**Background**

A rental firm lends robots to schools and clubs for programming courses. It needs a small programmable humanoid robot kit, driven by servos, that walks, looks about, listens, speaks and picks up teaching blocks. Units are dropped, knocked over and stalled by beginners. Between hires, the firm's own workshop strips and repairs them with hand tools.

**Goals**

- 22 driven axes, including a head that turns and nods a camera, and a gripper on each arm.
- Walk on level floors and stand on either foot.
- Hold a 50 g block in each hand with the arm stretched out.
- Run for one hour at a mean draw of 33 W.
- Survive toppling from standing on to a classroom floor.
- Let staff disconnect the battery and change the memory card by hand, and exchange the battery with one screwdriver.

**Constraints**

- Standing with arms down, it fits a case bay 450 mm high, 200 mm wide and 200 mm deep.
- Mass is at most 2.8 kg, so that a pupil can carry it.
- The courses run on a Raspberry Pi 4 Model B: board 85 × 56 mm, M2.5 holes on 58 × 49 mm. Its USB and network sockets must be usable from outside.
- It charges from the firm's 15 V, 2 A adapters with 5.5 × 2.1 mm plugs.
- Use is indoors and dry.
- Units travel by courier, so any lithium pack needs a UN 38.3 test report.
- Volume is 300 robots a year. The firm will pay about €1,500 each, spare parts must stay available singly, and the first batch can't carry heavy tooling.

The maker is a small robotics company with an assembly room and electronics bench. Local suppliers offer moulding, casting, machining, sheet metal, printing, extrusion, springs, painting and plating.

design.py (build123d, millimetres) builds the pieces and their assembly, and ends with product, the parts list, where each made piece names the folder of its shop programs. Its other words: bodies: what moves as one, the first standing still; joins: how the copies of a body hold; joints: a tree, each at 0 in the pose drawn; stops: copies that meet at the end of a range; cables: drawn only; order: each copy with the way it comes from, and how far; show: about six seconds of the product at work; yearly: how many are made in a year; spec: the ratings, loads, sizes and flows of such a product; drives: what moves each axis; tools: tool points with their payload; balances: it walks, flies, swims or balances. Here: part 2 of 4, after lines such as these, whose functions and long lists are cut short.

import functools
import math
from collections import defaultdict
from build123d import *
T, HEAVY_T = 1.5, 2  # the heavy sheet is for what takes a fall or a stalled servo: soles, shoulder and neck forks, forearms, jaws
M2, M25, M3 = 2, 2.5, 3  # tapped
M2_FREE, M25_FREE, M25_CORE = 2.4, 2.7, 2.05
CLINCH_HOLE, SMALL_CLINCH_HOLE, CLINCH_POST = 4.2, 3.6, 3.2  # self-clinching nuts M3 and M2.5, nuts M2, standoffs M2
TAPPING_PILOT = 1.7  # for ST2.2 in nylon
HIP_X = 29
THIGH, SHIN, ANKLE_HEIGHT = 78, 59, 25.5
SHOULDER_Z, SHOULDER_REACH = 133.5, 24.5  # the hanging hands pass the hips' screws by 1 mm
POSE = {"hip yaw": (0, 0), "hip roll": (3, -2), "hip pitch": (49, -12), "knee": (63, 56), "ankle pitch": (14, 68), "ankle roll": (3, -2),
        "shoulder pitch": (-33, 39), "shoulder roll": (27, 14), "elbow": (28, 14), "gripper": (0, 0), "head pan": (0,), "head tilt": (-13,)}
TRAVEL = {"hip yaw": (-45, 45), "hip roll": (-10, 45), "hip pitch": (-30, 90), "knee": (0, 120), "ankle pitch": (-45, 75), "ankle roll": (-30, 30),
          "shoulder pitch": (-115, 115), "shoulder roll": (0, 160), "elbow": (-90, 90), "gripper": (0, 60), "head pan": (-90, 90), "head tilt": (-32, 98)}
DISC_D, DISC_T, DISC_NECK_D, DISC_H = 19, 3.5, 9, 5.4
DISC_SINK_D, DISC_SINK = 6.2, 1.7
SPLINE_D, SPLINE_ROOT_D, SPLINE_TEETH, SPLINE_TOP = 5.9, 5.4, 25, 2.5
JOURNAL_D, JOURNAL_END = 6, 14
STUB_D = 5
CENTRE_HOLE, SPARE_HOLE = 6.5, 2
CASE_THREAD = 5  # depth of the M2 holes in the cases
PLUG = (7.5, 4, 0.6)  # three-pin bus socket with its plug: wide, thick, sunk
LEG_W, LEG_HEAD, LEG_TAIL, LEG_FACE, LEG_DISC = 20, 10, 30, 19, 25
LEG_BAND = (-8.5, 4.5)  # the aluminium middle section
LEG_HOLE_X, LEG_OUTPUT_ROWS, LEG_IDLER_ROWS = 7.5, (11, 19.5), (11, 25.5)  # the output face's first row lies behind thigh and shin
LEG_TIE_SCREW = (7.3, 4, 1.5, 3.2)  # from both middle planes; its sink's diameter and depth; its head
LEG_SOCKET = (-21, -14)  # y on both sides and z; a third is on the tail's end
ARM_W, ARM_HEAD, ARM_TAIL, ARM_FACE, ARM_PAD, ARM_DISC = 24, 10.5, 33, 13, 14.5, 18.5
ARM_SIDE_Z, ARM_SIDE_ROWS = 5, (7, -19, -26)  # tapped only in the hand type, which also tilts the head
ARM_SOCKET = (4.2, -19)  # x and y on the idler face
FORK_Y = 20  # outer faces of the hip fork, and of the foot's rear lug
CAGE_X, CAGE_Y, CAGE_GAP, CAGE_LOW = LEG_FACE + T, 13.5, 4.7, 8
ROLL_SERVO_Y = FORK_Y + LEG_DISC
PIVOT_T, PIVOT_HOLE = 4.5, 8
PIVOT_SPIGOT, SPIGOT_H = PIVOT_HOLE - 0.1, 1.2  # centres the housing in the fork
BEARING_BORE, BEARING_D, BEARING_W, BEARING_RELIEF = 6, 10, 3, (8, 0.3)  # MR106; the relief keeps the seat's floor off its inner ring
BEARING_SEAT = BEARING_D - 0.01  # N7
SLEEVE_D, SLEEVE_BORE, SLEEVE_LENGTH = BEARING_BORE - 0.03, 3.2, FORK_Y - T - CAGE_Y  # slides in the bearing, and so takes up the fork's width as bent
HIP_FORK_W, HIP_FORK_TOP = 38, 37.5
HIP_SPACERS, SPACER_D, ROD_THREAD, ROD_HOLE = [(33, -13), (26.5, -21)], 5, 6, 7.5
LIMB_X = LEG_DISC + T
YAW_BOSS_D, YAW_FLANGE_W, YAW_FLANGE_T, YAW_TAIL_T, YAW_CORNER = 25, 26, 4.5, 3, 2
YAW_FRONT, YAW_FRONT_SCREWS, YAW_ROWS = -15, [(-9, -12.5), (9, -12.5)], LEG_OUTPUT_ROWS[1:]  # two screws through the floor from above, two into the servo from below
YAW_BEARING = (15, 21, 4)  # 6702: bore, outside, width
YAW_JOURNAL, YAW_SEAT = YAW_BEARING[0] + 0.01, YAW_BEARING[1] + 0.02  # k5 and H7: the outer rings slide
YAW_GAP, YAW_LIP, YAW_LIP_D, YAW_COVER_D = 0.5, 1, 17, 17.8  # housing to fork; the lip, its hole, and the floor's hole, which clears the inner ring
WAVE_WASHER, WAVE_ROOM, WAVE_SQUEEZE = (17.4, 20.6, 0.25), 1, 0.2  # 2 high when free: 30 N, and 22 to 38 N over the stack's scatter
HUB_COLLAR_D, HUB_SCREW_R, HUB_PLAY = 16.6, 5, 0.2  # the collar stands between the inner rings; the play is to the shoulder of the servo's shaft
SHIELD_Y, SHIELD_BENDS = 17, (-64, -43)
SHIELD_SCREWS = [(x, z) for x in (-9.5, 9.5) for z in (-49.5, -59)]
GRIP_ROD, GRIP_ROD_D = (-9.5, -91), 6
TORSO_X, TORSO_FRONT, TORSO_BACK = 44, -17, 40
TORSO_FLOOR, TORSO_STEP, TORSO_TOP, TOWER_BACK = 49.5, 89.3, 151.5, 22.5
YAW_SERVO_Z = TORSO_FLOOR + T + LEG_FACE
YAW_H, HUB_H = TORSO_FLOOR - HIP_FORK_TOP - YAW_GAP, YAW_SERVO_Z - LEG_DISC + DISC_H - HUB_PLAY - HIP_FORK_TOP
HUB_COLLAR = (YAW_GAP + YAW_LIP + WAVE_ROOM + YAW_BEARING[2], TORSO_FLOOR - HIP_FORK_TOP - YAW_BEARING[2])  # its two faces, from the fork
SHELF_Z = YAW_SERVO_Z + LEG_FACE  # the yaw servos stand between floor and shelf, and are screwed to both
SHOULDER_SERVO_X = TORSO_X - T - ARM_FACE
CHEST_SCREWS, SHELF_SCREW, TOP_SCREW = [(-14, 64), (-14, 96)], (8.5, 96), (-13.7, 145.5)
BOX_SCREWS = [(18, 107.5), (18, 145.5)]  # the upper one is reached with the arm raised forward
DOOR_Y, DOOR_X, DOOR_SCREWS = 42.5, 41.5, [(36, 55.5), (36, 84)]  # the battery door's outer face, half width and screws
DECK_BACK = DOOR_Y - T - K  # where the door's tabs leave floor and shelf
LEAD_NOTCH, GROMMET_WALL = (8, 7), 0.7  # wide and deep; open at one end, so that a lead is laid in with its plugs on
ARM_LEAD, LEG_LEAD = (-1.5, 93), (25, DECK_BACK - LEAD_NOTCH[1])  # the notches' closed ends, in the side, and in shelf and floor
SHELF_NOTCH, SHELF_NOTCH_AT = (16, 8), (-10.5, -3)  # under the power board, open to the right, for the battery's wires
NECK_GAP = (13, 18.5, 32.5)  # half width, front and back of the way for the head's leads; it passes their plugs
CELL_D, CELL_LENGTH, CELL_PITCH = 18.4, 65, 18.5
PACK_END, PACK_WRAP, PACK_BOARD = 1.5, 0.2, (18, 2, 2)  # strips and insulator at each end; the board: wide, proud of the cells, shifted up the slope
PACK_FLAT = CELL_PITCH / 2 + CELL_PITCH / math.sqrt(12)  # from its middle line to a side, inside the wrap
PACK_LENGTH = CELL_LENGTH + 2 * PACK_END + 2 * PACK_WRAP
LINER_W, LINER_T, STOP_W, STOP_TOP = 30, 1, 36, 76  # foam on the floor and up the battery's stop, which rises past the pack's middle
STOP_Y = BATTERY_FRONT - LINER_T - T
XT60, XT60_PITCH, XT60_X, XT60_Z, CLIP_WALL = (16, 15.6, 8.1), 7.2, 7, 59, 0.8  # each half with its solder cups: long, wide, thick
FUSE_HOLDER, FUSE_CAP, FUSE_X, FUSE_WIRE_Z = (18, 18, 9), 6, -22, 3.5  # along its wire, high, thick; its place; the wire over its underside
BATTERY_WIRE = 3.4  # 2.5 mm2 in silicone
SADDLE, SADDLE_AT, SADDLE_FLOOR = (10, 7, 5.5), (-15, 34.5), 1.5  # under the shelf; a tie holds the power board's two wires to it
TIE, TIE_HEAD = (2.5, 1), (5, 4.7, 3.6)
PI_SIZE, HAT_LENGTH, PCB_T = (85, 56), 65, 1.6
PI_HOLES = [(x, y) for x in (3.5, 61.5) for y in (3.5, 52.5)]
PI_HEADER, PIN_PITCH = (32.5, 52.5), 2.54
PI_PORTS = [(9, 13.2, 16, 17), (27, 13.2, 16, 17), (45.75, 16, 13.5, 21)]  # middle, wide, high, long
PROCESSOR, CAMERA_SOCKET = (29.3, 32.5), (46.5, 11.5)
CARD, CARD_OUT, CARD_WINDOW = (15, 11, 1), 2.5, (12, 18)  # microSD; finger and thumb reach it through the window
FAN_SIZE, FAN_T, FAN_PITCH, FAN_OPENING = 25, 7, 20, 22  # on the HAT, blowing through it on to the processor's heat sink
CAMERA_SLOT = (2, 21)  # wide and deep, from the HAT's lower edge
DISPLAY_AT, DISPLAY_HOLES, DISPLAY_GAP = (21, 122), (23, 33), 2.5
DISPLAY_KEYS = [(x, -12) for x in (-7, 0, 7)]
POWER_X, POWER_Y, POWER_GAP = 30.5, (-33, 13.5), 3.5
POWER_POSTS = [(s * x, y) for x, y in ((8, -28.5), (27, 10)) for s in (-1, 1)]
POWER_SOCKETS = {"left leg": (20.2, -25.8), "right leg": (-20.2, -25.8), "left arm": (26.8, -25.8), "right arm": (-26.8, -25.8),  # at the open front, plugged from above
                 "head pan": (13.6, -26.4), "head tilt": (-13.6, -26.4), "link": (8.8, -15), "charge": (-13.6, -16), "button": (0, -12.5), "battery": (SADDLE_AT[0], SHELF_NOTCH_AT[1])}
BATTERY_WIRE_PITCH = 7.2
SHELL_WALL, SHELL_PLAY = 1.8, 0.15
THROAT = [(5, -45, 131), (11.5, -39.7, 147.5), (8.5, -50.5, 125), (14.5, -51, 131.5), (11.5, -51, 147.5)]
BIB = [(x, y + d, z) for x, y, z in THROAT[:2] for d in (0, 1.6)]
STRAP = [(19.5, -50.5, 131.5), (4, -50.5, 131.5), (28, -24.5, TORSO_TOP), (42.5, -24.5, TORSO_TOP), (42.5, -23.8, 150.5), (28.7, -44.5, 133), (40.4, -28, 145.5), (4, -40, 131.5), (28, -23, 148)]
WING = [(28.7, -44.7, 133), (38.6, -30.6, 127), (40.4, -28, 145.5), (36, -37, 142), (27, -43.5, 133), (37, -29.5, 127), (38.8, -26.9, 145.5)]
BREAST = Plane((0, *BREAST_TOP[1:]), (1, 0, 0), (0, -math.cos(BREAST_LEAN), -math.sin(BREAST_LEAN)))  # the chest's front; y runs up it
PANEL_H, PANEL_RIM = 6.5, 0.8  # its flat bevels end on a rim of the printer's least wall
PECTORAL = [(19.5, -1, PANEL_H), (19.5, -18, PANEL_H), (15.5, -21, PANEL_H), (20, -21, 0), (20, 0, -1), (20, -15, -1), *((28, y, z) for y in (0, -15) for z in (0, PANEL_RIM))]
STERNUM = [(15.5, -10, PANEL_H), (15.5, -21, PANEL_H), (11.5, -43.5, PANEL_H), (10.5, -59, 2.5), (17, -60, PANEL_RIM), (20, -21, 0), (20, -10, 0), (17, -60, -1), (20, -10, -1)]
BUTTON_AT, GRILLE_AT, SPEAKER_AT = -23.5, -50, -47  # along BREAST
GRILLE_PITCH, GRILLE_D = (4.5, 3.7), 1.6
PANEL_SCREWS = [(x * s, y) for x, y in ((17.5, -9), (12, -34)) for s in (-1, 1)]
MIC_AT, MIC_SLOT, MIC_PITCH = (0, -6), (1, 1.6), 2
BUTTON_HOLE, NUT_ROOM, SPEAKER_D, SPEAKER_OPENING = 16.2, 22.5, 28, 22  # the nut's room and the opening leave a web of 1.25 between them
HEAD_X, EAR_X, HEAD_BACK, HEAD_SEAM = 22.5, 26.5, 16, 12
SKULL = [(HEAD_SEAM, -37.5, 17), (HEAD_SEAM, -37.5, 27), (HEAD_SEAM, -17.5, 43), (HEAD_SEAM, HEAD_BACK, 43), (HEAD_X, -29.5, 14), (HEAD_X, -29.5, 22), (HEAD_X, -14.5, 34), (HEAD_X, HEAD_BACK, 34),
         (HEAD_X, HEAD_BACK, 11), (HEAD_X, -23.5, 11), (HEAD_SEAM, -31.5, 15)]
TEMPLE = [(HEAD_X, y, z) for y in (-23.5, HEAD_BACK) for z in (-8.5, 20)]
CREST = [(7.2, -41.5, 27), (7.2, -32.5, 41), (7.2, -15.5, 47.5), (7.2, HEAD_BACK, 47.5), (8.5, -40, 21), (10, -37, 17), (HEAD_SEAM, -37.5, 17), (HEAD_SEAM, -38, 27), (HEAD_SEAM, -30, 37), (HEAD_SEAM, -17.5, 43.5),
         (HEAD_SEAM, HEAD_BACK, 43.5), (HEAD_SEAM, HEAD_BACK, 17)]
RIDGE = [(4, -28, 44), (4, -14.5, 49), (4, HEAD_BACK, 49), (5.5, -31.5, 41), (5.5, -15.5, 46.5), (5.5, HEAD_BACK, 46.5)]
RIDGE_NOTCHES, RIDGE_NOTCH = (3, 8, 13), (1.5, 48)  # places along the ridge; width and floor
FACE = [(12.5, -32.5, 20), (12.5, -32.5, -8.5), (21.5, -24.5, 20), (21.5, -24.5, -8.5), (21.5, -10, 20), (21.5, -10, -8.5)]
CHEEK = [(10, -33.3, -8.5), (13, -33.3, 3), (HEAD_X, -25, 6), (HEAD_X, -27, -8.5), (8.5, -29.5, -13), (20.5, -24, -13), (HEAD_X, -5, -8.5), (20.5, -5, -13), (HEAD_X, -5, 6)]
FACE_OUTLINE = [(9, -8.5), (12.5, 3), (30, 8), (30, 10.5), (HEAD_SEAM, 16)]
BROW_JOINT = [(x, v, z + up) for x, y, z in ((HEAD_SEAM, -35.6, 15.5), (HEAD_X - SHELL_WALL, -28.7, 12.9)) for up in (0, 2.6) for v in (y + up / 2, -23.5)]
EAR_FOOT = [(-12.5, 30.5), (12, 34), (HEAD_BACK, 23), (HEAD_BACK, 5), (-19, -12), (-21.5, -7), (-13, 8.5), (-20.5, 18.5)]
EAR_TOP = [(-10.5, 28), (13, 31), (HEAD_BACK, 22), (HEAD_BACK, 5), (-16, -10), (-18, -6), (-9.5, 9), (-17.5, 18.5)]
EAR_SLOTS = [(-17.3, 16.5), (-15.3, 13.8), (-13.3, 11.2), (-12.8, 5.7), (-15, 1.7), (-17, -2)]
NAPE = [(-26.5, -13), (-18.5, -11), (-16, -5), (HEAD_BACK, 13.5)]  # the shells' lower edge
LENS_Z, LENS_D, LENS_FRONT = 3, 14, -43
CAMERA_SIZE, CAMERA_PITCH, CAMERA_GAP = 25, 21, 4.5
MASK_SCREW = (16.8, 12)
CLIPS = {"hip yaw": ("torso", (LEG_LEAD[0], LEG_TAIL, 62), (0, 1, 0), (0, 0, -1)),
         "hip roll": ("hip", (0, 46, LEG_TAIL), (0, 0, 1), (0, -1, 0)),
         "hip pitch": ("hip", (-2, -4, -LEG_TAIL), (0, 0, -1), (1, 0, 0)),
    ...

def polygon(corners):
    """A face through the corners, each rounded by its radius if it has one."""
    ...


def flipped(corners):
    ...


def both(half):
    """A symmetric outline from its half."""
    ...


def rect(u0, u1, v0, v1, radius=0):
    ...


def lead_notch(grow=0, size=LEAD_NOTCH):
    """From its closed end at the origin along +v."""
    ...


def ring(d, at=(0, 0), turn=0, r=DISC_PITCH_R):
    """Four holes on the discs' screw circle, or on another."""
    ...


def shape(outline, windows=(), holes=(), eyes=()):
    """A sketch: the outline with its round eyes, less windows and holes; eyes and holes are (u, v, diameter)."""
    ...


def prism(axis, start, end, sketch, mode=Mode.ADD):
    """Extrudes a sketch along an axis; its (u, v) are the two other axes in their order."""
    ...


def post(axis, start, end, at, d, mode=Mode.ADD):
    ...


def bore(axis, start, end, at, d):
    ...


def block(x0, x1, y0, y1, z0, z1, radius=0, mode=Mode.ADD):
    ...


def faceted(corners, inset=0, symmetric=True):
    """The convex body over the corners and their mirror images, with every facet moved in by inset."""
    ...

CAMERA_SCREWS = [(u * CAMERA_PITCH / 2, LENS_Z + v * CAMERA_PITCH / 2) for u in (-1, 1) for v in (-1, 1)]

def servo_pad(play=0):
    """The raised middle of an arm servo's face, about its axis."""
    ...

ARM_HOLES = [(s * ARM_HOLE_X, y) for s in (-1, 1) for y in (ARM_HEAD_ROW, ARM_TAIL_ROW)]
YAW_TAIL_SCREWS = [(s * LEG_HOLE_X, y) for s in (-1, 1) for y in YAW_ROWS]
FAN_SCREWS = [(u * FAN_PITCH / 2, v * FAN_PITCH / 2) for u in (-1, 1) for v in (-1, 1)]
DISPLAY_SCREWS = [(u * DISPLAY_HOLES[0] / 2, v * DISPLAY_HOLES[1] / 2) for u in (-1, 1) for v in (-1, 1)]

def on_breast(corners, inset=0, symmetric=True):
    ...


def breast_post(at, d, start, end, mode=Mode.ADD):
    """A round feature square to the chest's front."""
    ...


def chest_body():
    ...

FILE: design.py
def make_chest_panel():
    with BuildPart() as room:
        add(on_breast([(x, y, z - 4 * (z < 0)) for x, y, z in STERNUM], SHELL_WALL))
        for at in PANEL_SCREWS:
            breast_post(at, 5, -6, PANEL_H, Mode.SUBTRACT)
    with BuildPart() as part:
        add([on_breast(PECTORAL), on_breast(STERNUM), faceted(BIB)] + [faceted(c, symmetric=False) for half in (STRAP, WING) for c in (half, flipped(half))])
        add([faceted(THROAT), room.part, chest_body()], mode=Mode.SUBTRACT)
        breast_post((0, BUTTON_AT), BUTTON_HOLE, 0, PANEL_H + 1, Mode.SUBTRACT)
        with BuildSketch(BREAST.offset(-1)), Locations(MIC_AT), GridLocations(MIC_PITCH, 0, 3, 1):
            Rectangle(*MIC_SLOT)
        extrude(amount=PANEL_H + 1, mode=Mode.SUBTRACT)
        for column in range(-2, 3):
            for row in (-1, 0, 1):
                breast_post((column * GRILLE_PITCH[0], GRILLE_AT + row * GRILLE_PITCH[1]), GRILLE_D, 0, PANEL_H + 1, Mode.SUBTRACT)
        for at in PANEL_SCREWS:
            breast_post(at, TAPPING_PILOT, -1, 5.2, Mode.SUBTRACT)
    return part.part


def ear(inset=0):
    with BuildPart() as part:
        for x, corners in ((HEAD_X - 1.5 * inset, EAR_FOOT), (EAR_X - inset, EAR_TOP)):
            with BuildSketch(Plane.YZ.offset(x)):
                add(polygon(corners))
                if inset:
                    offset(amount=-inset, kind=Kind.INTERSECTION)
        loft(ruled=True)
    return part.part


@functools.cache
def head_room():
    """What the three head shells leave free inside and below."""
    with BuildPart() as room:
        add([faceted(c, SHELL_WALL) for c in (SKULL, CREST, FACE)])
        prism("x", -30, 30, polygon([*NAPE, (30, NAPE[-1][1]), (30, -30), (NAPE[0][0], -30)]))
        block(SHELL_WALL - HEAD_X, HEAD_X - SHELL_WALL, -22.1, 20, -20, 15)
    return room.part


def mask_zone(play=0):
    """The share of the head that is the mask's: crest, brow and face."""
    with BuildPart() as zone:
        block(-HEAD_SEAM - play, HEAD_SEAM + play, -50, 20, 15, 55)
        with BuildSketch(Plane.XZ.offset(23.5 - play)):
            add(polygon(both(FACE_OUTLINE)))
            if play:
                offset(amount=play, kind=Kind.INTERSECTION)
        extrude(amount=25)
        add([faceted(c, -play, False) for c in (BROW_JOINT, flipped(BROW_JOINT))])
    return zone.part


def make_head_mask():
    (x, z), (wide, floor) = MASK_SCREW, RIDGE_NOTCH
    with BuildPart() as posts:
        for s in (-1, 1):
            post("y", -30, -ARM_W / 2 - T, (s * x, z), 5)
        add(faceted(FACE, SHELL_WALL / 2), mode=Mode.INTERSECT)
    with BuildPart() as part:
        add([faceted(c) for c in (SKULL, CREST, RIDGE, FACE)])
        add(mask_zone(), mode=Mode.INTERSECT)
        add(head_room(), mode=Mode.SUBTRACT)
        block(-HEAD_SEAM - 1, HEAD_SEAM + 1, 10, 20, 10, 36, mode=Mode.SUBTRACT)
        for y in RIDGE_NOTCHES:
            block(-HEAD_SEAM, HEAD_SEAM, y - wide / 2, y + wide / 2, floor, floor + 2, mode=Mode.SUBTRACT)
        add(posts.part)
        for s in (-1, 1):
            bore("y", -21, -10, (s * x, z), TAPPING_PILOT)
        bore("y", -40, -25, (0, LENS_Z), LENS_D + 0.6)
    return part.part


def head_shell(side):
    with BuildPart() as part:
        add([faceted(SKULL), faceted(TEMPLE), faceted(CHEEK), ear()])
        add([head_room(), ear(SHELL_WALL)], mode=Mode.SUBTRACT)
        with BuildPart(mode=Mode.PRIVATE) as taken:
            add(mask_zone(SHELL_PLAY))
            block(-20, 20, 10, 25, 10, 36 - SHELL_PLAY, mode=Mode.SUBTRACT)
        add(taken.part, mode=Mode.SUBTRACT)
        block(-30, SHELL_PLAY / 2, -50, 20, -20, 50, mode=Mode.SUBTRACT)
        bore("y", -27.2, -10, MASK_SCREW, 5.3)
        for y, z in EAR_SLOTS:
            prism("y", y - 2.5, y + 3, polygon(rect(HEAD_X + 0.8, EAR_X - 0.9, z - 0.7, z + 0.7)), Mode.SUBTRACT)
        for row in ARM_SIDE_ROWS[1:]:  # bosses on the tilt servo's rear side
            post("y", ARM_W / 2, HEAD_BACK - 1, (ARM_SIDE_Z, -row), 6)
            bore("y", 10, 20, (ARM_SIDE_Z, -row), M2_FREE)
            bore("y", ARM_W / 2 + T, 20, (ARM_SIDE_Z, -row), 4.4)
        if side < 0:
            mirror(about=Plane.YZ, mode=Mode.REPLACE)
    return part.part


def make_left_head_shell():
    return head_shell(1)


def make_right_head_shell():
    return head_shell(-1)


# ---------------------------------------------------------------- turned and milled pieces

def revolved(profile):
    """Turns a half section (radius, z) about z."""
    revolve(polygon(profile).moved(Plane.XZ.location), Axis.Z)


def make_yaw_hub():
    """Stands on the hip fork at z = 0. Its broached spline is a push fit on the servo's and has no centre screw, so that the shaft passes torque only"""
    r, collar, hole, (low, high), c = YAW_JOURNAL / 2, HUB_COLLAR_D / 2, SPLINE_ROOT_D / 2, HUB_COLLAR, 0.3
    with BuildPart() as part:
        revolved([(0, 0), (r - c, 0), (r, c), (r, low), (collar, low), (collar, high), (r, high), (r, HUB_H - c), (r - c, HUB_H), (hole + c, HUB_H), (hole, HUB_H - c), (0, HUB_H - c)])
        prism("z", 0, HUB_H, polygon(spline_corners()), Mode.SUBTRACT)
        for *at, d in ring(M25, r=HUB_SCREW_R):
            bore("z", 0, ROD_THREAD, at, d)
            bore("z", 0, ROD_HOLE, at, M25_CORE)
    return part.part


def make_yaw_housing():
    """The black hub and plate under the torso's floor, which covers its one bore; its tail points back."""
    half, seat, lip, c = YAW_FLANGE_W / 2, YAW_SEAT / 2, YAW_LIP_D / 2, 0.3
    with BuildPart() as part:
        block(-half, half, YAW_FRONT, LEG_TAIL, YAW_H - YAW_FLANGE_T, YAW_H, YAW_CORNER)
        block(-half, half, half, LEG_TAIL, 0, YAW_H - YAW_TAIL_T, mode=Mode.SUBTRACT)
        post("z", 0, YAW_H, (0, 0), YAW_BOSS_D)
        revolve(polygon([(0, 0), (lip, 0), (lip, YAW_LIP), (seat, YAW_LIP), (seat, YAW_H - c), (seat + c, YAW_H), (0, YAW_H)]).moved(Plane.XZ.location), Axis.Z, mode=Mode.SUBTRACT)
        for spots, d in ((YAW_FRONT_SCREWS, M2), (YAW_TAIL_SCREWS, M2_FREE)):
            for at in spots:
                bore("z", 0, YAW_H, at, d)
    return part.part


def make_pivot_housing():
    """Holds the roll axis' front bearing; it lies on the fork's leg at z = 0."""
    r, seat, hole, spigot, c = DISC_D / 2, BEARING_SEAT / 2, CENTRE_HOLE / 2, PIVOT_SPIGOT / 2, 0.3
    floor, (relief_d, relief) = PIVOT_T - BEARING_W, BEARING_RELIEF
    with BuildPart() as part:
        revolved([(hole, -SPIGOT_H), (spigot - c, -SPIGOT_H), (spigot, c - SPIGOT_H), (spigot, 0), (r, 0), (r, PIVOT_T - c), (r - c, PIVOT_T), (seat + c, PIVOT_T), (seat, PIVOT_T - c),
                  (seat, floor), (relief_d / 2, floor), (relief_d / 2, floor - relief), (hole, floor - relief)])
        for *at, d in ring(M2):
            bore("z", 0, PIVOT_T, at, d)
    return part.part


def make_pivot_sleeve():
    """The roll axis' front journal: the pivot screw clamps it to the cage, chamfer first."""
    r, hole, c = SLEEVE_D / 2, SLEEVE_BORE / 2, 0.3
    with BuildPart() as part:
        revolved([(hole, 0), (r, 0), (r, SLEEVE_LENGTH - c), (r - c, SLEEVE_LENGTH), (hole, SLEEVE_LENGTH)])
    return part.part


def rod(d, length):
    c, r, core = 0.3, M25 / 2, M25_CORE / 2
    tapped = [(r, 0), (r, ROD_THREAD), (core, ROD_THREAD), (core, ROD_HOLE), (0, ROD_HOLE + 0.6 * core)]
    with BuildPart() as part:
        revolved([*reversed(tapped), (d / 2 - c, 0), (d / 2, c), (d / 2, length - c), (d / 2 - c, length), *((x, length - z) for x, z in tapped)])
    return part.part


def make_hip_spacer():
    return rod(SPACER_D, 2 * LEG_FACE)


def make_grip_rod():
    return rod(GRIP_ROD_D, 2 * ARM_DISC)


def hat_outline():
    x, (wide, deep) = CAMERA_SOCKET[0], CAMERA_SLOT
    slot = [(x - wide / 2, 0, 1), (x - wide / 2, deep, wide / 2), (x + wide / 2, deep, wide / 2), (x + wide / 2, 0, 1)]
    return shape([(0, 0, 3), *slot, *rect(0, HAT_LENGTH, 0, PI_SIZE[1], 3)[1:]], holes=[(*PROCESSOR, FAN_OPENING)])


HAT_FAN_HOLES = [(PROCESSOR[0] + x, PROCESSOR[1] + y) for x, y in FAN_SCREWS]


def make_expansion_board():
    """Raspberry Pi HAT outline."""
    with BuildPart() as part:
        prism("z", 0, PCB_T, hat_outline())
        for at in PI_HOLES + HAT_FAN_HOLES:
            bore("z", 0, PCB_T, at, M25_FREE)
    return part.part


def power_outline():
    return shape(rect(-POWER_X, POWER_X, *POWER_Y, 2))


def make_power_board():
    x, y = POWER_SOCKETS["battery"]
    with BuildPart() as part:
        prism("z", 0, PCB_T, power_outline())
        for at in POWER_POSTS:
            bore("z", 0, PCB_T, at, 2.2)
        for u in (-1, 1):
            bore("z", 0, PCB_T, (x, y + u * BATTERY_WIRE_PITCH / 2), 3)  # the battery's wires come up through the shelf's notch
    return part.part


# ---------------------------------------------------------------- bought: servos

def spline_corners():
    step = 180 / SPLINE_TEETH
    return [tuple(Vector((SPLINE_ROOT_D if k % 2 else SPLINE_D) / 2, 0).rotate(Axis.Z, k * step))[:2] for k in range(2 * SPLINE_TEETH)]


def leg_section(z0, z1):
    block(-LEG_W / 2, LEG_W / 2, -LEG_TAIL, LEG_HEAD, z0, z1, 1.5)


def idler_stub(face, disc):
    post("z", -face, DISC_SINK - disc, (0, 0), STUB_D)
    bore("z", DISC_SINK - disc, DISC_SINK - disc + 7, (0, 0), M3)


def leg_holes(rows):
    return [(s * LEG_HOLE_X, -y) for s in (-1, 1) for y in rows]


def tie_screws(way):
    """The sunk, cross-recessed heads of the case's own screws, at the head's corners of a face."""
    at, sink_d, sunk, head_d = LEG_TIE_SCREW
    floor, top = way * (LEG_FACE - sunk), way * (LEG_FACE - 0.3)
    for x in (-at, at):
        bore("z", floor, way * LEG_FACE, (x, at), sink_d)
        post("z", floor, top, (x, at), head_d)
        for u, v in ((1, 0.25), (0.25, 1)):
            block(x - u, x + u, at - v, at + v, top - way * 0.8, top, mode=Mode.SUBTRACT)


def make_leg_servo_gear_cap():
    with BuildPart() as part:
        leg_section(LEG_BAND[1], LEG_FACE)
        tie_screws(1)
        post("z", LEG_FACE, LEG_DISC - DISC_H - 0.1, (0, 0), DISC_NECK_D)
        bore("z", LEG_DISC - JOURNAL_END - 0.05, LEG_DISC, (0, 0), JOURNAL_D + 0.06)
        for at in leg_holes(LEG_OUTPUT_ROWS):
            bore("z", LEG_FACE - CASE_THREAD, LEG_FACE, at, M2)
    return part.part


def make_leg_servo_middle():
    with BuildPart() as part:
        leg_section(*LEG_BAND)
    return part.part


def make_leg_servo_rear_cap():
    (wide, thick, sunk), (y, z) = PLUG, LEG_SOCKET
    with BuildPart() as part:
        leg_section(-LEG_FACE, LEG_BAND[0])
        tie_screws(-1)
        post("z", -LEG_FACE, DISC_H + 0.1 - LEG_DISC, (0, 0), DISC_NECK_D)
        idler_stub(LEG_FACE, LEG_DISC)
        for at in leg_holes(LEG_IDLER_ROWS):
            bore("z", -LEG_FACE, CASE_THREAD - LEG_FACE, at, M2)
        block(-wide / 2, wide / 2, -LEG_TAIL, sunk - LEG_TAIL, z - thick / 2, z + thick / 2, mode=Mode.SUBTRACT)
        for s in (-1, 1):
            block(s * LEG_W / 2, s * (LEG_W / 2 - sunk), y - wide / 2, y + wide / 2, z - thick / 2, z + thick / 2, mode=Mode.SUBTRACT)
    return part.part


def make_arm_servo_case(side_rows=()):
    (wide, thick, sunk), (x, y) = PLUG, ARM_SOCKET
    with BuildPart() as part:
        prism("z", -ARM_FACE, ARM_FACE, polygon(both([(ARM_W / 2, ARM_HEAD, 3), (ARM_W / 2, -ARM_TAIL, 1.5)])))
        chamfer(part.edges().filter_by(lambda e: abs(e.center().Z) > ARM_FACE - 0.1), 0.6)
        prism("z", -ARM_PAD, ARM_PAD, servo_pad())
        for s in (-1, 1):
            bore("z", s * (ARM_DISC - DISC_H - 0.1), s * ARM_PAD, (0, 0), DISC_NECK_D + 0.6)
            for at in ARM_HOLES:
                bore("z", s * ARM_FACE, s * (ARM_FACE - CASE_THREAD), at, M2)
            for row in side_rows:
                for u in (-1, 1):
                    bore("x", s * ARM_W / 2, s * (ARM_W / 2 - CASE_THREAD), (row, u * ARM_SIDE_Z), M2)
            block(s * x - wide / 2, s * x + wide / 2, y - thick / 2, y + thick / 2, -ARM_PAD, sunk - ARM_PAD, mode=Mode.SUBTRACT)
        bore("z", ARM_DISC - JOURNAL_END - 0.05, ARM_DISC, (0, 0), JOURNAL_D + 0.06)
        idler_stub(ARM_DISC - DISC_H - 0.1, ARM_DISC)
    return part.part


def make_servo_output():
    """Drawn from the disc's face, like the discs."""
    with BuildPart() as part:
        post("z", -JOURNAL_END, -DISC_H, (0, 0), JOURNAL_D)
        prism("z", -DISC_H, -SPLINE_TOP, polygon(spline_corners()))
        bore("z", -SPLINE_TOP - 7, -SPLINE_TOP, (0, 0), M3)
    return part.part


def disc_blank(hole, sink):
    revolved([(hole / 2, -DISC_H), (DISC_NECK_D / 2, -DISC_H), (DISC_NECK_D / 2, -DISC_T), (DISC_D / 2, -DISC_T), (DISC_D / 2, -0.3), (DISC_D / 2 - 0.3, 0), (DISC_SINK_D / 2, 0), (DISC_SINK_D / 2, -sink), (hole / 2, -sink)])
    for *at, d in ring(M25):
        bore("z", -DISC_T, 0, at, d)

def make_drive_disc():
    with BuildPart() as part:
        disc_blank(3.2, DISC_SINK)
        prism("z", -DISC_H, -SPLINE_TOP, polygon(spline_corners()), Mode.SUBTRACT)
    return part.part


def make_idler_disc():
    with BuildPart() as part:
        disc_blank(STUB_D + 0.08, DISC_SINK + 0.1)
    return part.part


# ---------------------------------------------------------------- bought: fasteners and bearings

def screw(d, length, head_d, head_h, key=None, point=0.0):
    """A domed screw with a hexagon socket of that key, or a cross recess."""
    rim = head_h * (0.15 if key else 0.45)
    tip = [(0.2, -length), (d / 2, point - length)] if point else [(0.38 * d, -length), (d / 2, 0.12 * d - length)]
    with BuildPart() as part:
        with BuildSketch(Plane.XZ):
            with BuildLine():
                Polyline((0.22 * head_d, head_h), (0, head_h), (0, -length), *tip, (d / 2, 0), (head_d / 2, 0), (head_d / 2, rim))
                RadiusArc((head_d / 2, rim), (0.22 * head_d, head_h), -0.55 * head_d)
            make_face()
        revolve(axis=Axis.Z)
        with BuildSketch(Plane.XY.offset(head_h)):
            if key:
                RegularPolygon(key / 2, 6, major_radius=False)
            else:
                Rectangle(0.42 * head_d, 0.45)
                Rectangle(0.45, 0.42 * head_d)
        extrude(amount=-0.7 * head_h, mode=Mode.SUBTRACT)
    return part.part


def make_button_screw(d, length):
    return screw(d, length, *{M25: (4.7, 1.4, 1.5), M3: (5.7, 1.65, 2)}[d])


def make_pan_screw(length):
    return screw(M2, length, 4, 1.6)


def make_tapping_screw(length):
    return screw(2.2, length, 4.2, 1.8, point=1.8)


def make_bearing_outer_ring(bore_d, d, w):
    """With its two shields."""
    r, lip, shield = d / 2, d / 2 - 0.3 * (d - bore_d) / 2, bore_d / 2 + 0.3 * (d - bore_d) / 2
    with BuildPart() as part:
        revolved([(shield, 0.2), (lip, 0.2), (lip, 0), (r - 0.2, 0), (r, 0.2), (r, w - 0.2), (r - 0.2, w), (lip, w), (lip, w - 0.2), (shield, w - 0.2)])
    return part.part


def make_bearing_inner_ring(bore_d, d, w):
    with BuildPart() as part:
        revolved(rect(bore_d / 2, bore_d / 2 + 0.3 * (d - bore_d) / 2 - 0.05, 0, w))
    return part.part


def make_wave_washer():
    """Three waves, drawn a little higher than their room"""
    inside, outside, t = WAVE_WASHER
    wave = (WAVE_ROOM + WAVE_SQUEEZE - t) / 2
    rim = lambda d: Edge.make_spline([(d / 2 * math.cos(a), d / 2 * math.sin(a), wave + wave * math.cos(3 * a)) for a in map(math.radians, range(0, 360, 10))], periodic=True)
    with BuildPart() as part:
        extrude(Face.make_surface_from_curves(rim(inside), rim(outside)), amount=t, dir=(0, 0, 1))
    return part.part


def make_clinch_nut(d, hole=CLINCH_HOLE, body=6.3):
    with BuildPart() as part:
        revolved([(d / 2, -0.9), (hole / 2, -0.9), (hole / 2, 0), (body / 2, 0), (body / 2, 1.5), (d / 2, 1.5)])
    return part.part


def make_standoff(length, stud=0):
    with BuildPart() as part:
        with BuildSketch():
            RegularPolygon(2.5, 6, major_radius=False)
        extrude(amount=length)
        bore("z", length - ROD_THREAD, length, (0, 0), M25)
        if stud:
            post("z", -stud, 0, (0, 0), M25)
        else:
            bore("z", 0, ROD_THREAD, (0, 0), M25)
    return part.part


def make_sleeve(bore_d, d, length):
    with BuildPart() as part:
        revolved(rect(bore_d / 2, d / 2, 0, length))
    return part.part


def make_grommet(size):
    """Lines a lead's notch, and is open like it; the sheet lies from z = 0 to T."""
    w = GROMMET_WALL
    with BuildPart() as part:
        prism("z", 0, T, polygon(lead_notch(0, size)))
        for z in (-w, T):
            prism("z", z, z + w, polygon(lead_notch(w, size)))
        prism("z", -w, T + w, polygon(lead_notch(-w, size)), Mode.SUBTRACT)
    return part.part


def make_edge_strip():
    """A channel over a sheet's edge, which faces +y"""
    w, half = GROMMET_WALL, NECK_GAP[0] - 1
    with BuildPart() as part:
        prism("x", -half, half, polygon([(-w, -w), (w, -w, w), (w, T + w, w), (-w, T + w), (-w, T), (0, T), (0, 0), (-w, 0)]))
    return part.part


def make_foam(wide, high, thick):
    """Drawn at its free thickness"""
    with BuildPart() as part:
        block(-wide / 2, wide / 2, -high / 2, high / 2, 0, thick)
    return part.part


def make_battery_liner():
    """Lies over the floor's seam and the stop's cut edges"""
    y, z, t, half = STOP_Y + T, TORSO_FLOOR + T, LINER_T, LINER_W / 2
    with BuildPart() as part:
        prism("x", -half, half, polygon([(y, STOP_TOP + t), (y, z, T), (DECK_BACK, z), (DECK_BACK, z + t), (y + t, z + t, T - t), (y + t, STOP_TOP + t)]))
    return part.part


def make_clip(long, wide, high, lips):
    """Stuck down at z = 0; its channel runs along x, and its two lips spring over what lies in it"""
    w = CLIP_WALL
    with BuildPart() as part:
        prism("x", -long / 2, long / 2, polygon(both([(wide / 2 + w, 0), (wide / 2 + w, high + 2 * w, w), (wide / 2 - lips + w / 2, high + 2 * w), (wide / 2 - lips, high + w), (wide / 2, high + w), (wide / 2, w)])))
    return part.part


TIE_SLOT = (SADDLE[2] - 2 * TIE[1] - 0.2, SADDLE[2] - TIE[1])  # from the saddle's foot


def make_tie_saddle():
    """Stands on z = 0; the tie runs through it along x, over its screw's head, and the wires lie across its top"""
    long, wide, high = SADDLE
    with BuildPart() as part:
        prism("y", -wide / 2, wide / 2, polygon(both([(long / 2, 0), (long / 2, TIE_SLOT[0]), (BATTERY_WIRE, TIE_SLOT[0]), (BATTERY_WIRE, high, 0.5)])))
        block(-long, long, -TIE[0] / 2 - 0.3, TIE[0] / 2 + 0.3, *TIE_SLOT, mode=Mode.SUBTRACT)
        bore("z", 0, SADDLE_FLOOR, (0, 0), M2_FREE)
        bore("z", SADDLE_FLOOR, high, (0, 0), 4.4)
    return part.part


def make_cable_tie():
    """Closed through the saddle and round two wires, and drawn like the saddle"""
    (wide, t), (long, across, high), half, top = TIE, TIE_HEAD, BATTERY_WIRE, SADDLE[2] + BATTERY_WIRE
    loop = lambda grow: both([(half + grow, TIE_SLOT[1] - grow, grow), (half + grow, top + grow, BATTERY_WIRE / 2 + grow)])
    with BuildPart() as part:
        prism("y", -wide / 2, wide / 2, shape(loop(t), [loop(0)]))
        block(-half, long - half, -across / 2, across / 2, top, top + high, 1)
    return part.part


def make_nut(d, across, height):
    with BuildPart() as part:
        with BuildSketch():
            RegularPolygon(across / 2, 6, major_radius=False)
            Circle(d / 2, mode=Mode.SUBTRACT)
        extrude(amount=height)
    return part.part



HEADER = rect(PI_HEADER[0] - 10 * PIN_PITCH, PI_HEADER[0] + 10 * PIN_PITCH, PI_HEADER[1] - PIN_PITCH, PI_HEADER[1] + PIN_PITCH)


def make_computer():
    """Raspberry Pi 4 B; its parts stand on z = 0."""
    with BuildPart() as part:
        prism("z", -PCB_T, 0, shape(rect(0, PI_SIZE[0], 0, PI_SIZE[1], 3), holes=[(*at, M25_FREE) for at in PI_HOLES]))
        prism("z", 0, 2.4, polygon(HEADER))  # without its pins, which stand in the expansion board's socket
        block(PROCESSOR[0] - 7.5, PROCESSOR[0] + 7.5, PROCESSOR[1] - 7.5, PROCESSOR[1] + 7.5, 0, 2.4)
        block(40, 50, 25, 40, 0, 1)  # memory
        block(6.5, 17, 36, 49, 0, 1.6)  # radio
        block(CAMERA_SOCKET[0] - 1.5, CAMERA_SOCKET[0] + 1.5, 0.5, 22.5, 0, 5.5)
        for x, wide in ((11.2, 9), (26, 7), (39.5, 7), (54, 6)):  # USB-C, two HDMI, audio
            block(x - wide / 2, x + wide / 2, -1.2, 6.3, 0, 3.2)
    return part.part


def make_card_clip():
    """The computer's push-pull microSD socket, drawn like the card; its sprung sides grip the card's edges."""
    (long, wide, thick), mouth, skin = CARD, CARD_OUT + 1.5, 0.2
    half = wide / 2 - 0.1
    with BuildPart() as part:
        block(mouth, long + skin, -half - skin, half + skin, -skin, thick)
        block(mouth, long, -half, half, 0, thick, mode=Mode.SUBTRACT)
    return part.part


def make_memory_card():
    long, wide, thick = CARD
    with BuildPart() as part:
        block(0, long, -wide / 2, wide / 2, 0, thick, 0.8)
    return part.part


def make_computer_ports():
    """Two double USB sockets and the network socket, on their common footing."""
    end = PI_SIZE[0] + 2.3
    with BuildPart() as part:
        block(end - 15, end - 5, PI_PORTS[0][0], PI_PORTS[-1][0], 0, 0.5)
        for at, wide, high, long in PI_PORTS:
            block(end - long, end, at - wide / 2, at + wide / 2, 0, high)
            for z0, z1 in ((1.5, 6.7), (10, 15.2)) if high > 15 else ((2.5, 11.5),):
                block(end - 10, end, at - 6.1, at + 6.1, z0, z1, mode=Mode.SUBTRACT)
    return part.part


def make_heat_sink():
    with BuildPart() as part:
        block(-7, 7, -7, 7, 0, 6)
        for k in range(-2, 3):
            block(-7, 7, 2.4 * k - 0.7, 2.4 * k + 0.7, 1.5, 6, mode=Mode.SUBTRACT)
    return part.part


PACK_SLOPE = Rot(0, 0, 30) * Pos(PACK_FLAT, PACK_BOARD[2])  # the board's middle on the cells, in the pack's section


def pack_board(grow=0):
    wide, proud, _ = PACK_BOARD
    return polygon(rect(-1 - grow, proud + grow, -wide / 2 - grow, wide / 2 + grow, 0.5 + grow)).moved(PACK_SLOPE)


def pack_section(grow=0):
    with BuildSketch() as section:
        RegularPolygon(CELL_PITCH / math.sqrt(3), 3, rotation=90)
        offset(amount=CELL_PITCH / 2 + grow)
        add(pack_board(grow))
    return section.sketch


def make_battery():
    """Its middle line runs along y, from the wrap's front."""
    front, back = PACK_WRAP, PACK_LENGTH - PACK_WRAP
    with BuildPart() as part:
        prism("y", front, front + PACK_END, pack_section())
        for angle in (90, 210, 330):
            post("y", front, back, tuple(Vector(CELL_PITCH / math.sqrt(3), 0).rotate(Axis.Z, angle))[:2], CELL_D)
        prism("y", front, back, pack_board())
        prism("y", back - PACK_END, back, pack_section())
    return part.part


def make_battery_wrap():
    """A shrunk sleeve, turned in over both ends."""
    with BuildPart() as part:
        prism("y", 0, PACK_LENGTH, pack_section(PACK_WRAP))
        prism("y", PACK_WRAP, PACK_LENGTH - PACK_WRAP, pack_section(), Mode.SUBTRACT)
        prism("y", 0, PACK_LENGTH, pack_section(-0.4), Mode.SUBTRACT)
    return part.part


def make_fuse_holder():
    """Lies on z = 0 with its wire along x; the cap over the fuse pulls off toward +y."""
    long, high, thick = FUSE_HOLDER
    top = high - FUSE_WIRE_Z
    with BuildPart() as part:
        prism("y", -FUSE_WIRE_Z, top - FUSE_CAP, polygon(rect(-long / 2, long / 2, 0, thick, 1.5)))
        prism("y", top - FUSE_CAP, top, polygon(rect(1 - long / 2, long / 2 - 1, 0.7, thick - 0.7, 1.5)))
    return part.part


def make_battery_plug(shrouded):
    """A half of the XT60 pair, from the face at which they meet along x; the shrouded one has the pins."""
    (long, wide, thick), cups, nose, shroud = XT60, 4, 7.5, 0.7
    keyed = lambda i: polygon([(i - wide / 2, i), (wide / 2 - 2.5, i), (wide / 2 - i, 2.5), (wide / 2 - i, thick - 2.5), (wide / 2 - 2.5, thick - i), (i - wide / 2, thick - i)])
    s = -1 if shrouded else 1
    with BuildPart() as part:
        prism("x", 0, s * (long - cups), keyed(0))
        prism("x", -nose, 0, keyed(shroud), Mode.SUBTRACT if shrouded else Mode.ADD)
        for u in (-1, 1):
            post("x", s * (long - cups), s * long, (u * XT60_PITCH / 2, thick / 2), 4.4)
    return part.part


def make_camera():
    """Board and lens, looking along +z."""
    half, length = CAMERA_SIZE / 2, -LENS_FRONT - ARM_W / 2 - T - CAMERA_GAP
    with BuildPart() as part:
        prism("z", 0, PCB_T, shape(rect(-half, half, -half, half, 1.5), holes=[(x, z - LENS_Z, 2.2) for x, z in CAMERA_SCREWS]))
        block(-7.5, 7.5, -7.5, 7.5, PCB_T, PCB_T + 4, 1)
        r = LENS_D / 2
        revolved([(0, PCB_T), (r, PCB_T), (r, length - 9), (r - 0.7, length - 8.3), (r - 0.7, length - 4.5), (r - 0.2, length - 4), (r - 0.2, length - 0.4), (r - 0.6, length), (r - 1.5, length),
                  (r - 1.5, length - 0.6), (3, length - 1.6), (2, length - 1.1), (0, length - 0.9)])
        block(-7.7, 7.7, -half, -half + 4, -2, 0)  # socket of 22 ways at 0.5, for a flat end 11.5 wide
    return part.part


def make_display():
    """OLED module with three keys, facing +z."""
    with BuildPart() as part:
        prism("z", -PCB_T, 0, shape(rect(-13.7, 13.7, -19, 19, 1), holes=[(*at, 2.2) for at in DISPLAY_SCREWS]))
        block(-13.3, 13.3, -6, 13.5, 0, 1.6)
        for x, y in DISPLAY_KEYS:
            block(x - 2.3, x + 2.3, y - 2.3, y + 2.3, 0, 1.6)
            post("z", 1.6, DISPLAY_GAP + T + 1, (x, y), 3)
        block(-7, 7, -18, -14, -PCB_T - 4, -PCB_T)  # socket
    return part.part


def make_fan_frame():
    """It blows toward -z."""
    half = FAN_SIZE / 2
    with BuildPart() as part:
        prism("z", 0, FAN_T, shape(rect(-half, half, -half, half, 2), holes=[(0, 0, FAN_SIZE - 1.6), *((*at, 2.8) for at in FAN_SCREWS)]))
        with BuildSketch():
            Circle(6)
            Rectangle(FAN_SIZE - 1, 2)
        extrude(amount=1.3)
    return part.part


def make_fan_rotor():
    low, high = 1.7, FAN_T - 0.4
    with BuildPart() as part:
        post("z", low, high, (0, 0), 12)
        with Locations(*[Rot(0, 0, 360 / 7 * k) * Pos(8.1, 0, (low + high) / 2) * Rot(42, 0, 0) for k in range(7)]):
            Box(5.4, 6, 0.7)
    return part.part


def make_speaker():
    r = SPEAKER_D / 2
    with BuildPart() as part:
        revolved([(r, 0), (r - 2, 0), (r - 2, -0.6), (5, -1.9), (0, -1), (0, -5), (6.7, -5), (6.7, -3.1), (11.4, -3.1), (r - 2.3, -1.1), (r, -1.1)])
    return part.part


def make_microphone():
    with BuildPart() as part:
        post("z", -2.7, 0, (0, 0), 6)
        block(-9, 9, -4, 4, -4, -2.7, 1)
        block(4.5, 9, -3.5, 3.5, -7, -4)  # socket
    return part.part


def make_power_switch():
    with BuildPart() as part:
        revolved([(0, -26), (7, -26), (7, -15), (8, -15), (8, 0), (9, 0), (9, 1.2), (8.2, 2), (7.2, 2), (7.2, 1.75), (6.1, 1.75), (6.1, -3.1), (0, -3.1)])
        with Locations(*[(x, y, -29.5) for x, y in ((-4, 0), (4, 0), (0, -4), (0, 4))]):
            Box(0.5, 2.8, 7)
    return part.part


def make_power_button():
    with BuildPart() as part:
        revolved([(0, -0.5), (6, -0.5), (6, 2.3, 0.25), (0, 2.3)])
    return part.part


def make_charge_socket():
    with BuildPart() as part:
        revolved([(0, -13), (3.25, -13), (3.25, -8), (4, -8), (4, 0), (5, 0), (5, 2), (2.85, 2), (2.85, -7), (1, -7), (1, 0.5), (0, 0.5)])
    return part.part


# ---------------------------------------------------------------- where everything goes, and the order of assembly

SIDES = {1: "left", -1: "right"}
X, Y, Z = Vector(1, 0, 0), Vector(0, 1, 0), Vector(0, 0, 1)
STALL_TORQUE, RATED_TORQUE, SERVO_SPEED = 2.9, 1.0, 300
STALL_AMPS = 2.7
RATED_AMPS = STALL_AMPS * RATED_TORQUE / STALL_TORQUE
places, bodies, frames, servos = defaultdict(list), defaultdict(list), {}, {}
joints, drives, joins = [], [], []
cos = lambda degrees: math.cos(math.radians(degrees))
HIP_HEIGHT = ANKLE_HEIGHT + cos(POSE["hip roll"][0]) * (THIGH * cos(POSE["hip pitch"][0]) + SHIN * cos(POSE["ankle pitch"][0]))
frames["torso"] = TORSO = Pos(0, 0, HIP_HEIGHT) * Rot(0, 0, -90)


def point(frame, at=(0, 0, 0)):
    return [round(v, 4) for v in (frame * Pos(*at)).position]


def heading(frame, way):
    return [round(v, 6) for v in (frame * Pos(*Vector(way).normalized())).position - frame.position]


def seat(frame, at, z_dir, x_dir=None):
    """A place in a frame, with its z and x axes."""
    z_dir = Vector(z_dir)
    return frame * Plane(at, x_dir or (Y if abs(z_dir.X) > 0.5 else X), z_dir).location


def put(piece, body, place):
    places[piece].append(place)
    bodies[body].append(name := f"{piece}-{len(places[piece])}")
    return name


def fit(copies, frame, way=Z, travel=30):
    return {"put": [copies] if isinstance(copies, str) else copies, "from": heading(frame, way), "travel": travel}


def first(copy):
    return {"put": [copy] if isinstance(copy, str) else copy}


def unit(name, steps, frame, way, travel):
    """Builds a group aside, and fits it."""
    return [{"group": name, "steps": steps}, fit("@" + name, frame, way, travel)]


def screws(piece, body, seats, travel=7):
    return fit([put(piece, body, s) for s in seats], seats[0], Z, travel)


def clinched(carrier, body, piece, seats, way=Z):
    """The steps that press nuts or standoffs into a bracket."""
    nuts = [put(piece, body, s) for s in seats]
    joins.extend([nut, carrier, "press"] for nut in nuts)  # clinched: the sheet flows into a groove
    return [first(carrier), *(fit(nut, s, way, 8 if way.Z < 0 else 4) for nut, s in zip(nuts, seats))]


def stuck(piece, carrier, place, way=Z, body="torso"):
    """The step that sticks a self-adhesive part to a piece."""
    joins.append([copy := put(piece, body, place), carrier, "glue"])
    return fit(copy, place, way, 5)


def disc_screws(body, frame, at, outward, piece="Screw M2.5x5", turn=0):
    return screws(piece, body, [seat(frame, at, outward) * Pos(x, y) for x, y, _ in ring(0, turn=turn)], 14 if piece.endswith("12") else 7)


def case_screws(body, servo, holes, z):
    """Through a bracket into a servo's face at z."""
    way = math.copysign(1, z)
    return screws("Screw M2x6", body, [seat(servo, (x, y, z + way * T), Z * way) for x, y in holes])


def hinge(kind, side, on, moves, at, axis):
    """Adds a joint about an axis through a point of the body before it, and the frame of the body that it moves."""
    name, angle = f"{SIDES[side]} {kind}" if side else kind, POSE[kind][side < 0]
    origin = frames[on] * Pos(*at)
    frames[moves] = origin * Location((0, 0, 0), tuple(axis), angle)
    joints.append({"name": name, "type": "hinge", "on": on, "moves": moves, "at": point(origin), "axis": heading(origin, axis), "range": [v - angle for v in TRAVEL[kind]]})
    return frames[moves]


def clip_place(name, s=1):
    """A lead clip's link and place; its x is the way in which the lead runs."""
    link, *vectors = CLIPS[name]
    body = link if link in frames else f"{SIDES[s]} {link}"
    return body, seat(frames[body], *(Vector(s * x, y, z) for x, y, z in vectors))


def lead_clip(name, carrier, s=1):
    body, place = clip_place(name, s)
    return stuck("Lead clip", carrier, place, body=body)


def servo(joint, kind, case_body, disc_body, at, output, tail, discs=2, disc_at=(0, 0, 0)):
    """A servo with its drive disc and its idler, as many as it has; returns its place and the steps that fit them."""
    place = seat(frames[case_body], at, output, Vector(output).cross(Vector(tail)))
    servos[joint] = (case_body, place, kind)
    reach = LEG_DISC if kind == "Leg" else ARM_DISC
    front, back = (seat(frames[disc_body], Vector(disc_at) + Vector(output) * s * reach, Vector(output) * s) for s in (1, -1))
    case = [put(f"{kind} servo {part}", case_body, place) for part in (("gear cap", "middle", "rear cap") if kind == "Leg" else ("case",))]
    shaft = put(f"{kind} servo output", disc_body, front)
    drives.append({"joint": joint, "by": [case[0], shaft], "rated": RATED_TORQUE, "peak": STALL_TORQUE, "speed": SERVO_SPEED, "brake": False})
    steps = [first([*case, shaft])]
    for disc, face, screw_body in [("Drive disc", front, disc_body), ("Idler disc", back, case_body)][:discs]:
        steps += [fit(put(disc, disc_body, face), face, Z, 8), screws("Centre screw", screw_body, [face * Pos(0, 0, -DISC_SINK)], 10)]
    return place, steps


def middle(steps):
    """The aluminium section of the leg servo that these steps begin with."""
    return steps[0]["put"][1]


def yaw_cartridge(fork):
    """The bearings are pressed on to the hub, and go into the housing on to the wave washer."""
    foot = frames[fork] * Pos(0, 0, HIP_FORK_TOP)
    hub, (low, high) = put("Yaw hub", fork, foot), HUB_COLLAR
    steps = [first(hub)]
    for z, way in ((low - YAW_BEARING[2], -Z), (high, Z)):
        rings = [put(f"Yaw bearing {r} ring", b, foot * Pos(0, 0, z)) for r, b in (("outer", "torso"), ("inner", fork))]
        joins.append([rings[1], hub, "press"])
        steps.append(fit(rings, foot, way, 8))
    washer = put("Wave washer", "torso", foot * Pos(0, 0, YAW_GAP + YAW_LIP - WAVE_SQUEEZE / 2))
    return [first(put("Yaw housing", "torso", foot * Pos(0, 0, YAW_GAP))), fit(washer, foot, Z, 12), *unit(f"{fork} hub", steps, foot, Z, 14)]


def crossed_pair(s, joint, body, fork, pitch_body, tail, turn, t):
    """Hip or ankle: the roll servo in its bracket on the fork's rear leg, the bearing on its front leg, the pitch servo in its cage between them."""
    side, here, outer = SIDES[s], frames[body], frames[fork]
    roll, steps = servo(f"{side} {joint} roll", "Leg", body, fork, (0, ROLL_SERVO_Y, 0), -Y, Z, 1, (0, ROLL_SERVO_Y, 0))
    steps += [lead_clip(f"{joint} roll", middle(steps) if joint == "hip" else steps[0]["put"][0], s), fit(put(f"{joint.title()} bracket", body, here), here, Y, 70), case_screws(body, roll, leg_holes(LEG_IDLER_ROWS), -LEG_FACE)]
    if joint == "hip":
        steps.append(fit([put("Hip spacer", body, seat(here, (-LEG_FACE, *at), X)) for at in HIP_SPACERS], here, -Z, 25))
        steps += [screws("Screw M2.5x5", body, [seat(here, (u * CAGE_X, *at), X * u) for at in HIP_SPACERS]) for u in (-1, 1)]
    order = [*unit(f"{side} {joint} roll drive", steps, here, Y, 70), disc_screws(fork, outer, (0, FORK_Y - t, 0), -Y)]

    inner = T - FORK_Y
    pivot = seat(outer, (0, inner, 0), Y) * Rot(0, 0, turn)
    housing, rings = put("Pivot housing", fork, pivot), [put(f"Bearing {r} ring", b, pivot * Pos(0, 0, PIVOT_T - BEARING_W)) for r, b in (("outer", fork), ("inner", body))]
    joins.append([rings[0], housing, "press"])
    order += [*unit(f"{side} {joint} pivot", [first(housing), fit(rings, pivot, Z, 6)], outer, Y, 10), disc_screws(fork, outer, (0, inner - t, 0), -Y, "Screw M2x6", turn)]

    pitch, steps = servo(f"{side} {joint} pitch", "Leg", body, pitch_body, (0, 0, 0), X * s, Z * tail, disc_at=(0, 0, -SHIN * (joint == "ankle")))
    fixings = lambda front: [case_screws(body, pitch, [(front * s * tail * LEG_HOLE_X, -y) for y in rows], z) for rows, z in ((LEG_OUTPUT_ROWS, LEG_FACE), (LEG_IDLER_ROWS, -LEG_FACE))]
    cage = clinched(put("Servo cage", body, here * Rot(0, 90 - 90 * tail, 0)), body, "Clinch nut M3", [seat(here, (0, T - CAGE_Y, 0), Y)])
    steps += [*unit(f"{side} {joint} cage", cage, here, -Y, 15), *fixings(1)]
    if joint == "hip":
        steps.append(lead_clip("hip pitch", middle(steps), s))
    return order + [*unit(f"{side} {joint} pitch drive", steps, here, Z * tail, 50), *fixings(-1),
                    fit(put("Pivot sleeve", body, seat(here, (0, inner, 0), Y)), here, -Y, 12), screws("Pivot screw", body, [seat(here, (0, inner, 0), -Y)], 12)]


def leg(s):
    """A side of the torso, and the leg that is built on it."""
    side = SIDES[s]
    fork, hip, thigh, shin, ankle, foot = (f"{side} {b}" for b in ("hip fork", "hip", "thigh", "shin", "ankle", "foot"))
    hinge("hip yaw", s, "torso", fork, (s * HIP_X, 0, 0), Z * s)
    hinge("hip roll", s, fork, hip, (0, 0, 0), -Y * s)
    hinge("hip pitch", s, hip, thigh, (0, 0, 0), -X)
    hinge("knee", s, thigh, shin, (0, 0, -THIGH), X)
    hinge("ankle pitch", s, shin, ankle, (0, 0, -SHIN), -X)
    hinge("ankle roll", s, ankle, foot, (0, 0, 0), Y * s)
    F, TH, SH = frames[fork], frames[thigh], frames[shin]
    cheeks = lambda body, frame, z: [disc_screws(body, frame, (u * LIMB_X, 0, z), X * u) for u in (-1, 1)]

    x, z = DOOR_SCREWS[0]
    frame = put(f"{side.title()} torso side", "torso", TORSO)
    grommets = [seat(TORSO, (s * TORSO_X, *ARM_LEAD), -X * s, -Y * s), seat(TORSO, (s * LEG_LEAD[0], LEG_LEAD[1], TORSO_FLOOR), Z)]
    steps = [*clinched(frame, "torso", "Clinch nut M2", [seat(TORSO, (s * x, DOOR_Y - 2 * T, z), -Y)]), *(stuck("Grommet", frame, g, Y) for g in grommets)]

    _, case = servo(f"{side} hip yaw", "Leg", "torso", fork, (s * HIP_X, 0, YAW_SERVO_Z), -Z, Y, 0, (0, 0, YAW_SERVO_Z))
    floor = TORSO * Pos(s * HIP_X, 0, TORSO_FLOOR)
    steps += [fit(case[0]["put"], TORSO, Z, 30), lead_clip("hip yaw", case[0]["put"][0], s), *unit(f"{side} yaw cartridge", yaw_cartridge(fork), TORSO, -Z, 10),
              screws("Screw M2x8", "torso", [seat(floor, (*at, -YAW_TAIL_T), -Z) for at in YAW_TAIL_SCREWS], 10), screws("Screw M2x5", "torso", [floor * Pos(*at, T) for at in YAW_FRONT_SCREWS]),
              fit(put("Hip fork", fork, F), F, -Z, 10), screws("Screw M2.5x5", fork, [seat(F, (x, y, HIP_FORK_TOP - T), -Z) for x, y, _ in ring(0, r=HUB_SCREW_R)])]
    steps += crossed_pair(s, "hip", hip, fork, thigh, -1, 0, T)

    knee, upper = servo(f"{side} knee", "Leg", thigh, shin, (0, 0, -THIGH), X * s, Z)
    bracket = clinched(put("Knee bracket", thigh, TH * Pos(0, 0, -THIGH)), thigh, "Clinch nut M2.5", [seat(TH, (x, 2 * T - SHIELD_Y, z), Y) for x, z in SHIELD_SCREWS])
    upper += [*unit(f"{side} knee bracket", bracket, TH, Z, 30), lead_clip("knee", middle(upper), s), case_screws(thigh, knee, leg_holes(LEG_OUTPUT_ROWS), LEG_FACE), case_screws(thigh, knee, leg_holes(LEG_IDLER_ROWS), -LEG_FACE),
              fit(put("Thigh", thigh, TH), TH, -Y, 35), screws("Screw M2.5x5", thigh, [seat(TH, (x, -SHIELD_Y, z), -Y) for x, z in SHIELD_SCREWS])]
    web = put("Shin", shin, SH)
    steps += [*unit(thigh, upper, TH, -Z, 60), *cheeks(thigh, TH, 0), fit(web, SH, -Z, 30), *cheeks(shin, SH, 0), lead_clip("shin", web, s)]

    lower = [first(put(f"{side.title()} sole", foot, frames[foot])), *crossed_pair(s, "ankle", ankle, foot, shin, 1, 45, HEAVY_T)]
    return steps + [*unit(foot, lower, SH, -Z, 50), *cheeks(shin, SH, -SHIN)]


SADDLE_SEAT = seat(TORSO, (*SADDLE_AT, SHELF_Z), -Z)


def shelf():
    x, z = DOOR_SCREWS[1]
    seats = [seat(TORSO, (s * (TORSO_X - 2 * T), *at), -X * s) for s in SIDES for at in (SHELF_SCREW, BOX_SCREWS[0])] + [seat(TORSO, (s * x, DOOR_Y - 2 * T, z), -Y) for s in SIDES]
    plate = put("Shelf", "torso", TORSO)
    steps = clinched(plate, "torso", "Clinch nut M2", [*seats, TORSO * Pos(*SADDLE_AT, SHELF_Z + T)]) + clinched(plate, "torso", "Shelf standoff", [TORSO * Pos(*at, SHELF_Z) for at in POWER_POSTS], -Z)[1:]
    steps += [*(stuck("Grommet", plate, TORSO * Pos(s * LEG_LEAD[0], LEG_LEAD[1], SHELF_Z), Y) for s in SIDES), stuck("Shelf grommet", plate, TORSO * Pos(*SHELF_NOTCH_AT, SHELF_Z) * Rot(0, 0, 90), Y) | {"travel": 15},
              fit(put("Tie saddle", "torso", SADDLE_SEAT), SADDLE_SEAT, Z, 5), screws("Screw M2x5", "torso", [SADDLE_SEAT * Pos(0, 0, SADDLE_FLOOR)], 10)]
    return unit("shelf", [*steps, stuck("Battery cushion", plate, seat(TORSO, (0, 0, SHELF_Z), -Z))], TORSO, Z, 70)


def shelf_screws(s):
    return [case_screws("torso", servos[f"{SIDES[s]} hip yaw"][1], leg_holes(LEG_IDLER_ROWS), -LEG_FACE), screws("Screw M2x5", "torso", [seat(TORSO, (s * TORSO_X, *SHELF_SCREW), X * s)], 11)]


POWER = TORSO * Pos(0, 0, SHELF_Z + T + POWER_GAP)


def power_board():
    """The battery's wires are pushed up through the shelf's notch, soldered from above, and tied to the saddle."""
    joins.append([tie := put("Cable tie", "torso", SADDLE_SEAT), "Tie saddle-1", "tie"])
    return [fit(put("Power board", "torso", POWER), TORSO, Z, 70), screws("Screw M2x5", "torso", [POWER * Pos(*at, PCB_T) for at in POWER_POSTS]), first(tie) | {"in_place": "tied"}]


def shoulder(s):
    side = SIDES[s]
    hinge("shoulder pitch", s, "torso", f"{side} shoulder", (s * (SHOULDER_SERVO_X + ARM_DISC + SHOULDER_REACH), 0, SHOULDER_Z), -X)
    pitch, (case, *disc) = servo(f"{side} shoulder pitch", "Arm", "torso", f"{side} shoulder", (s * SHOULDER_SERVO_X, 0, SHOULDER_Z), X * s, -Z, 1, (-s * (ARM_DISC + SHOULDER_REACH), 0, 0))
    way_in = [point(Rot(*TORSO.orientation), move) for move in (-X * s * (ARM_DISC - SPLINE_TOP - ARM_FACE + 0.2), Z * 55)]  # lowered inside the wall, then pushed through it
    return [case | {"path": way_in}, case_screws("torso", pitch, ARM_HOLES, ARM_FACE), *disc]
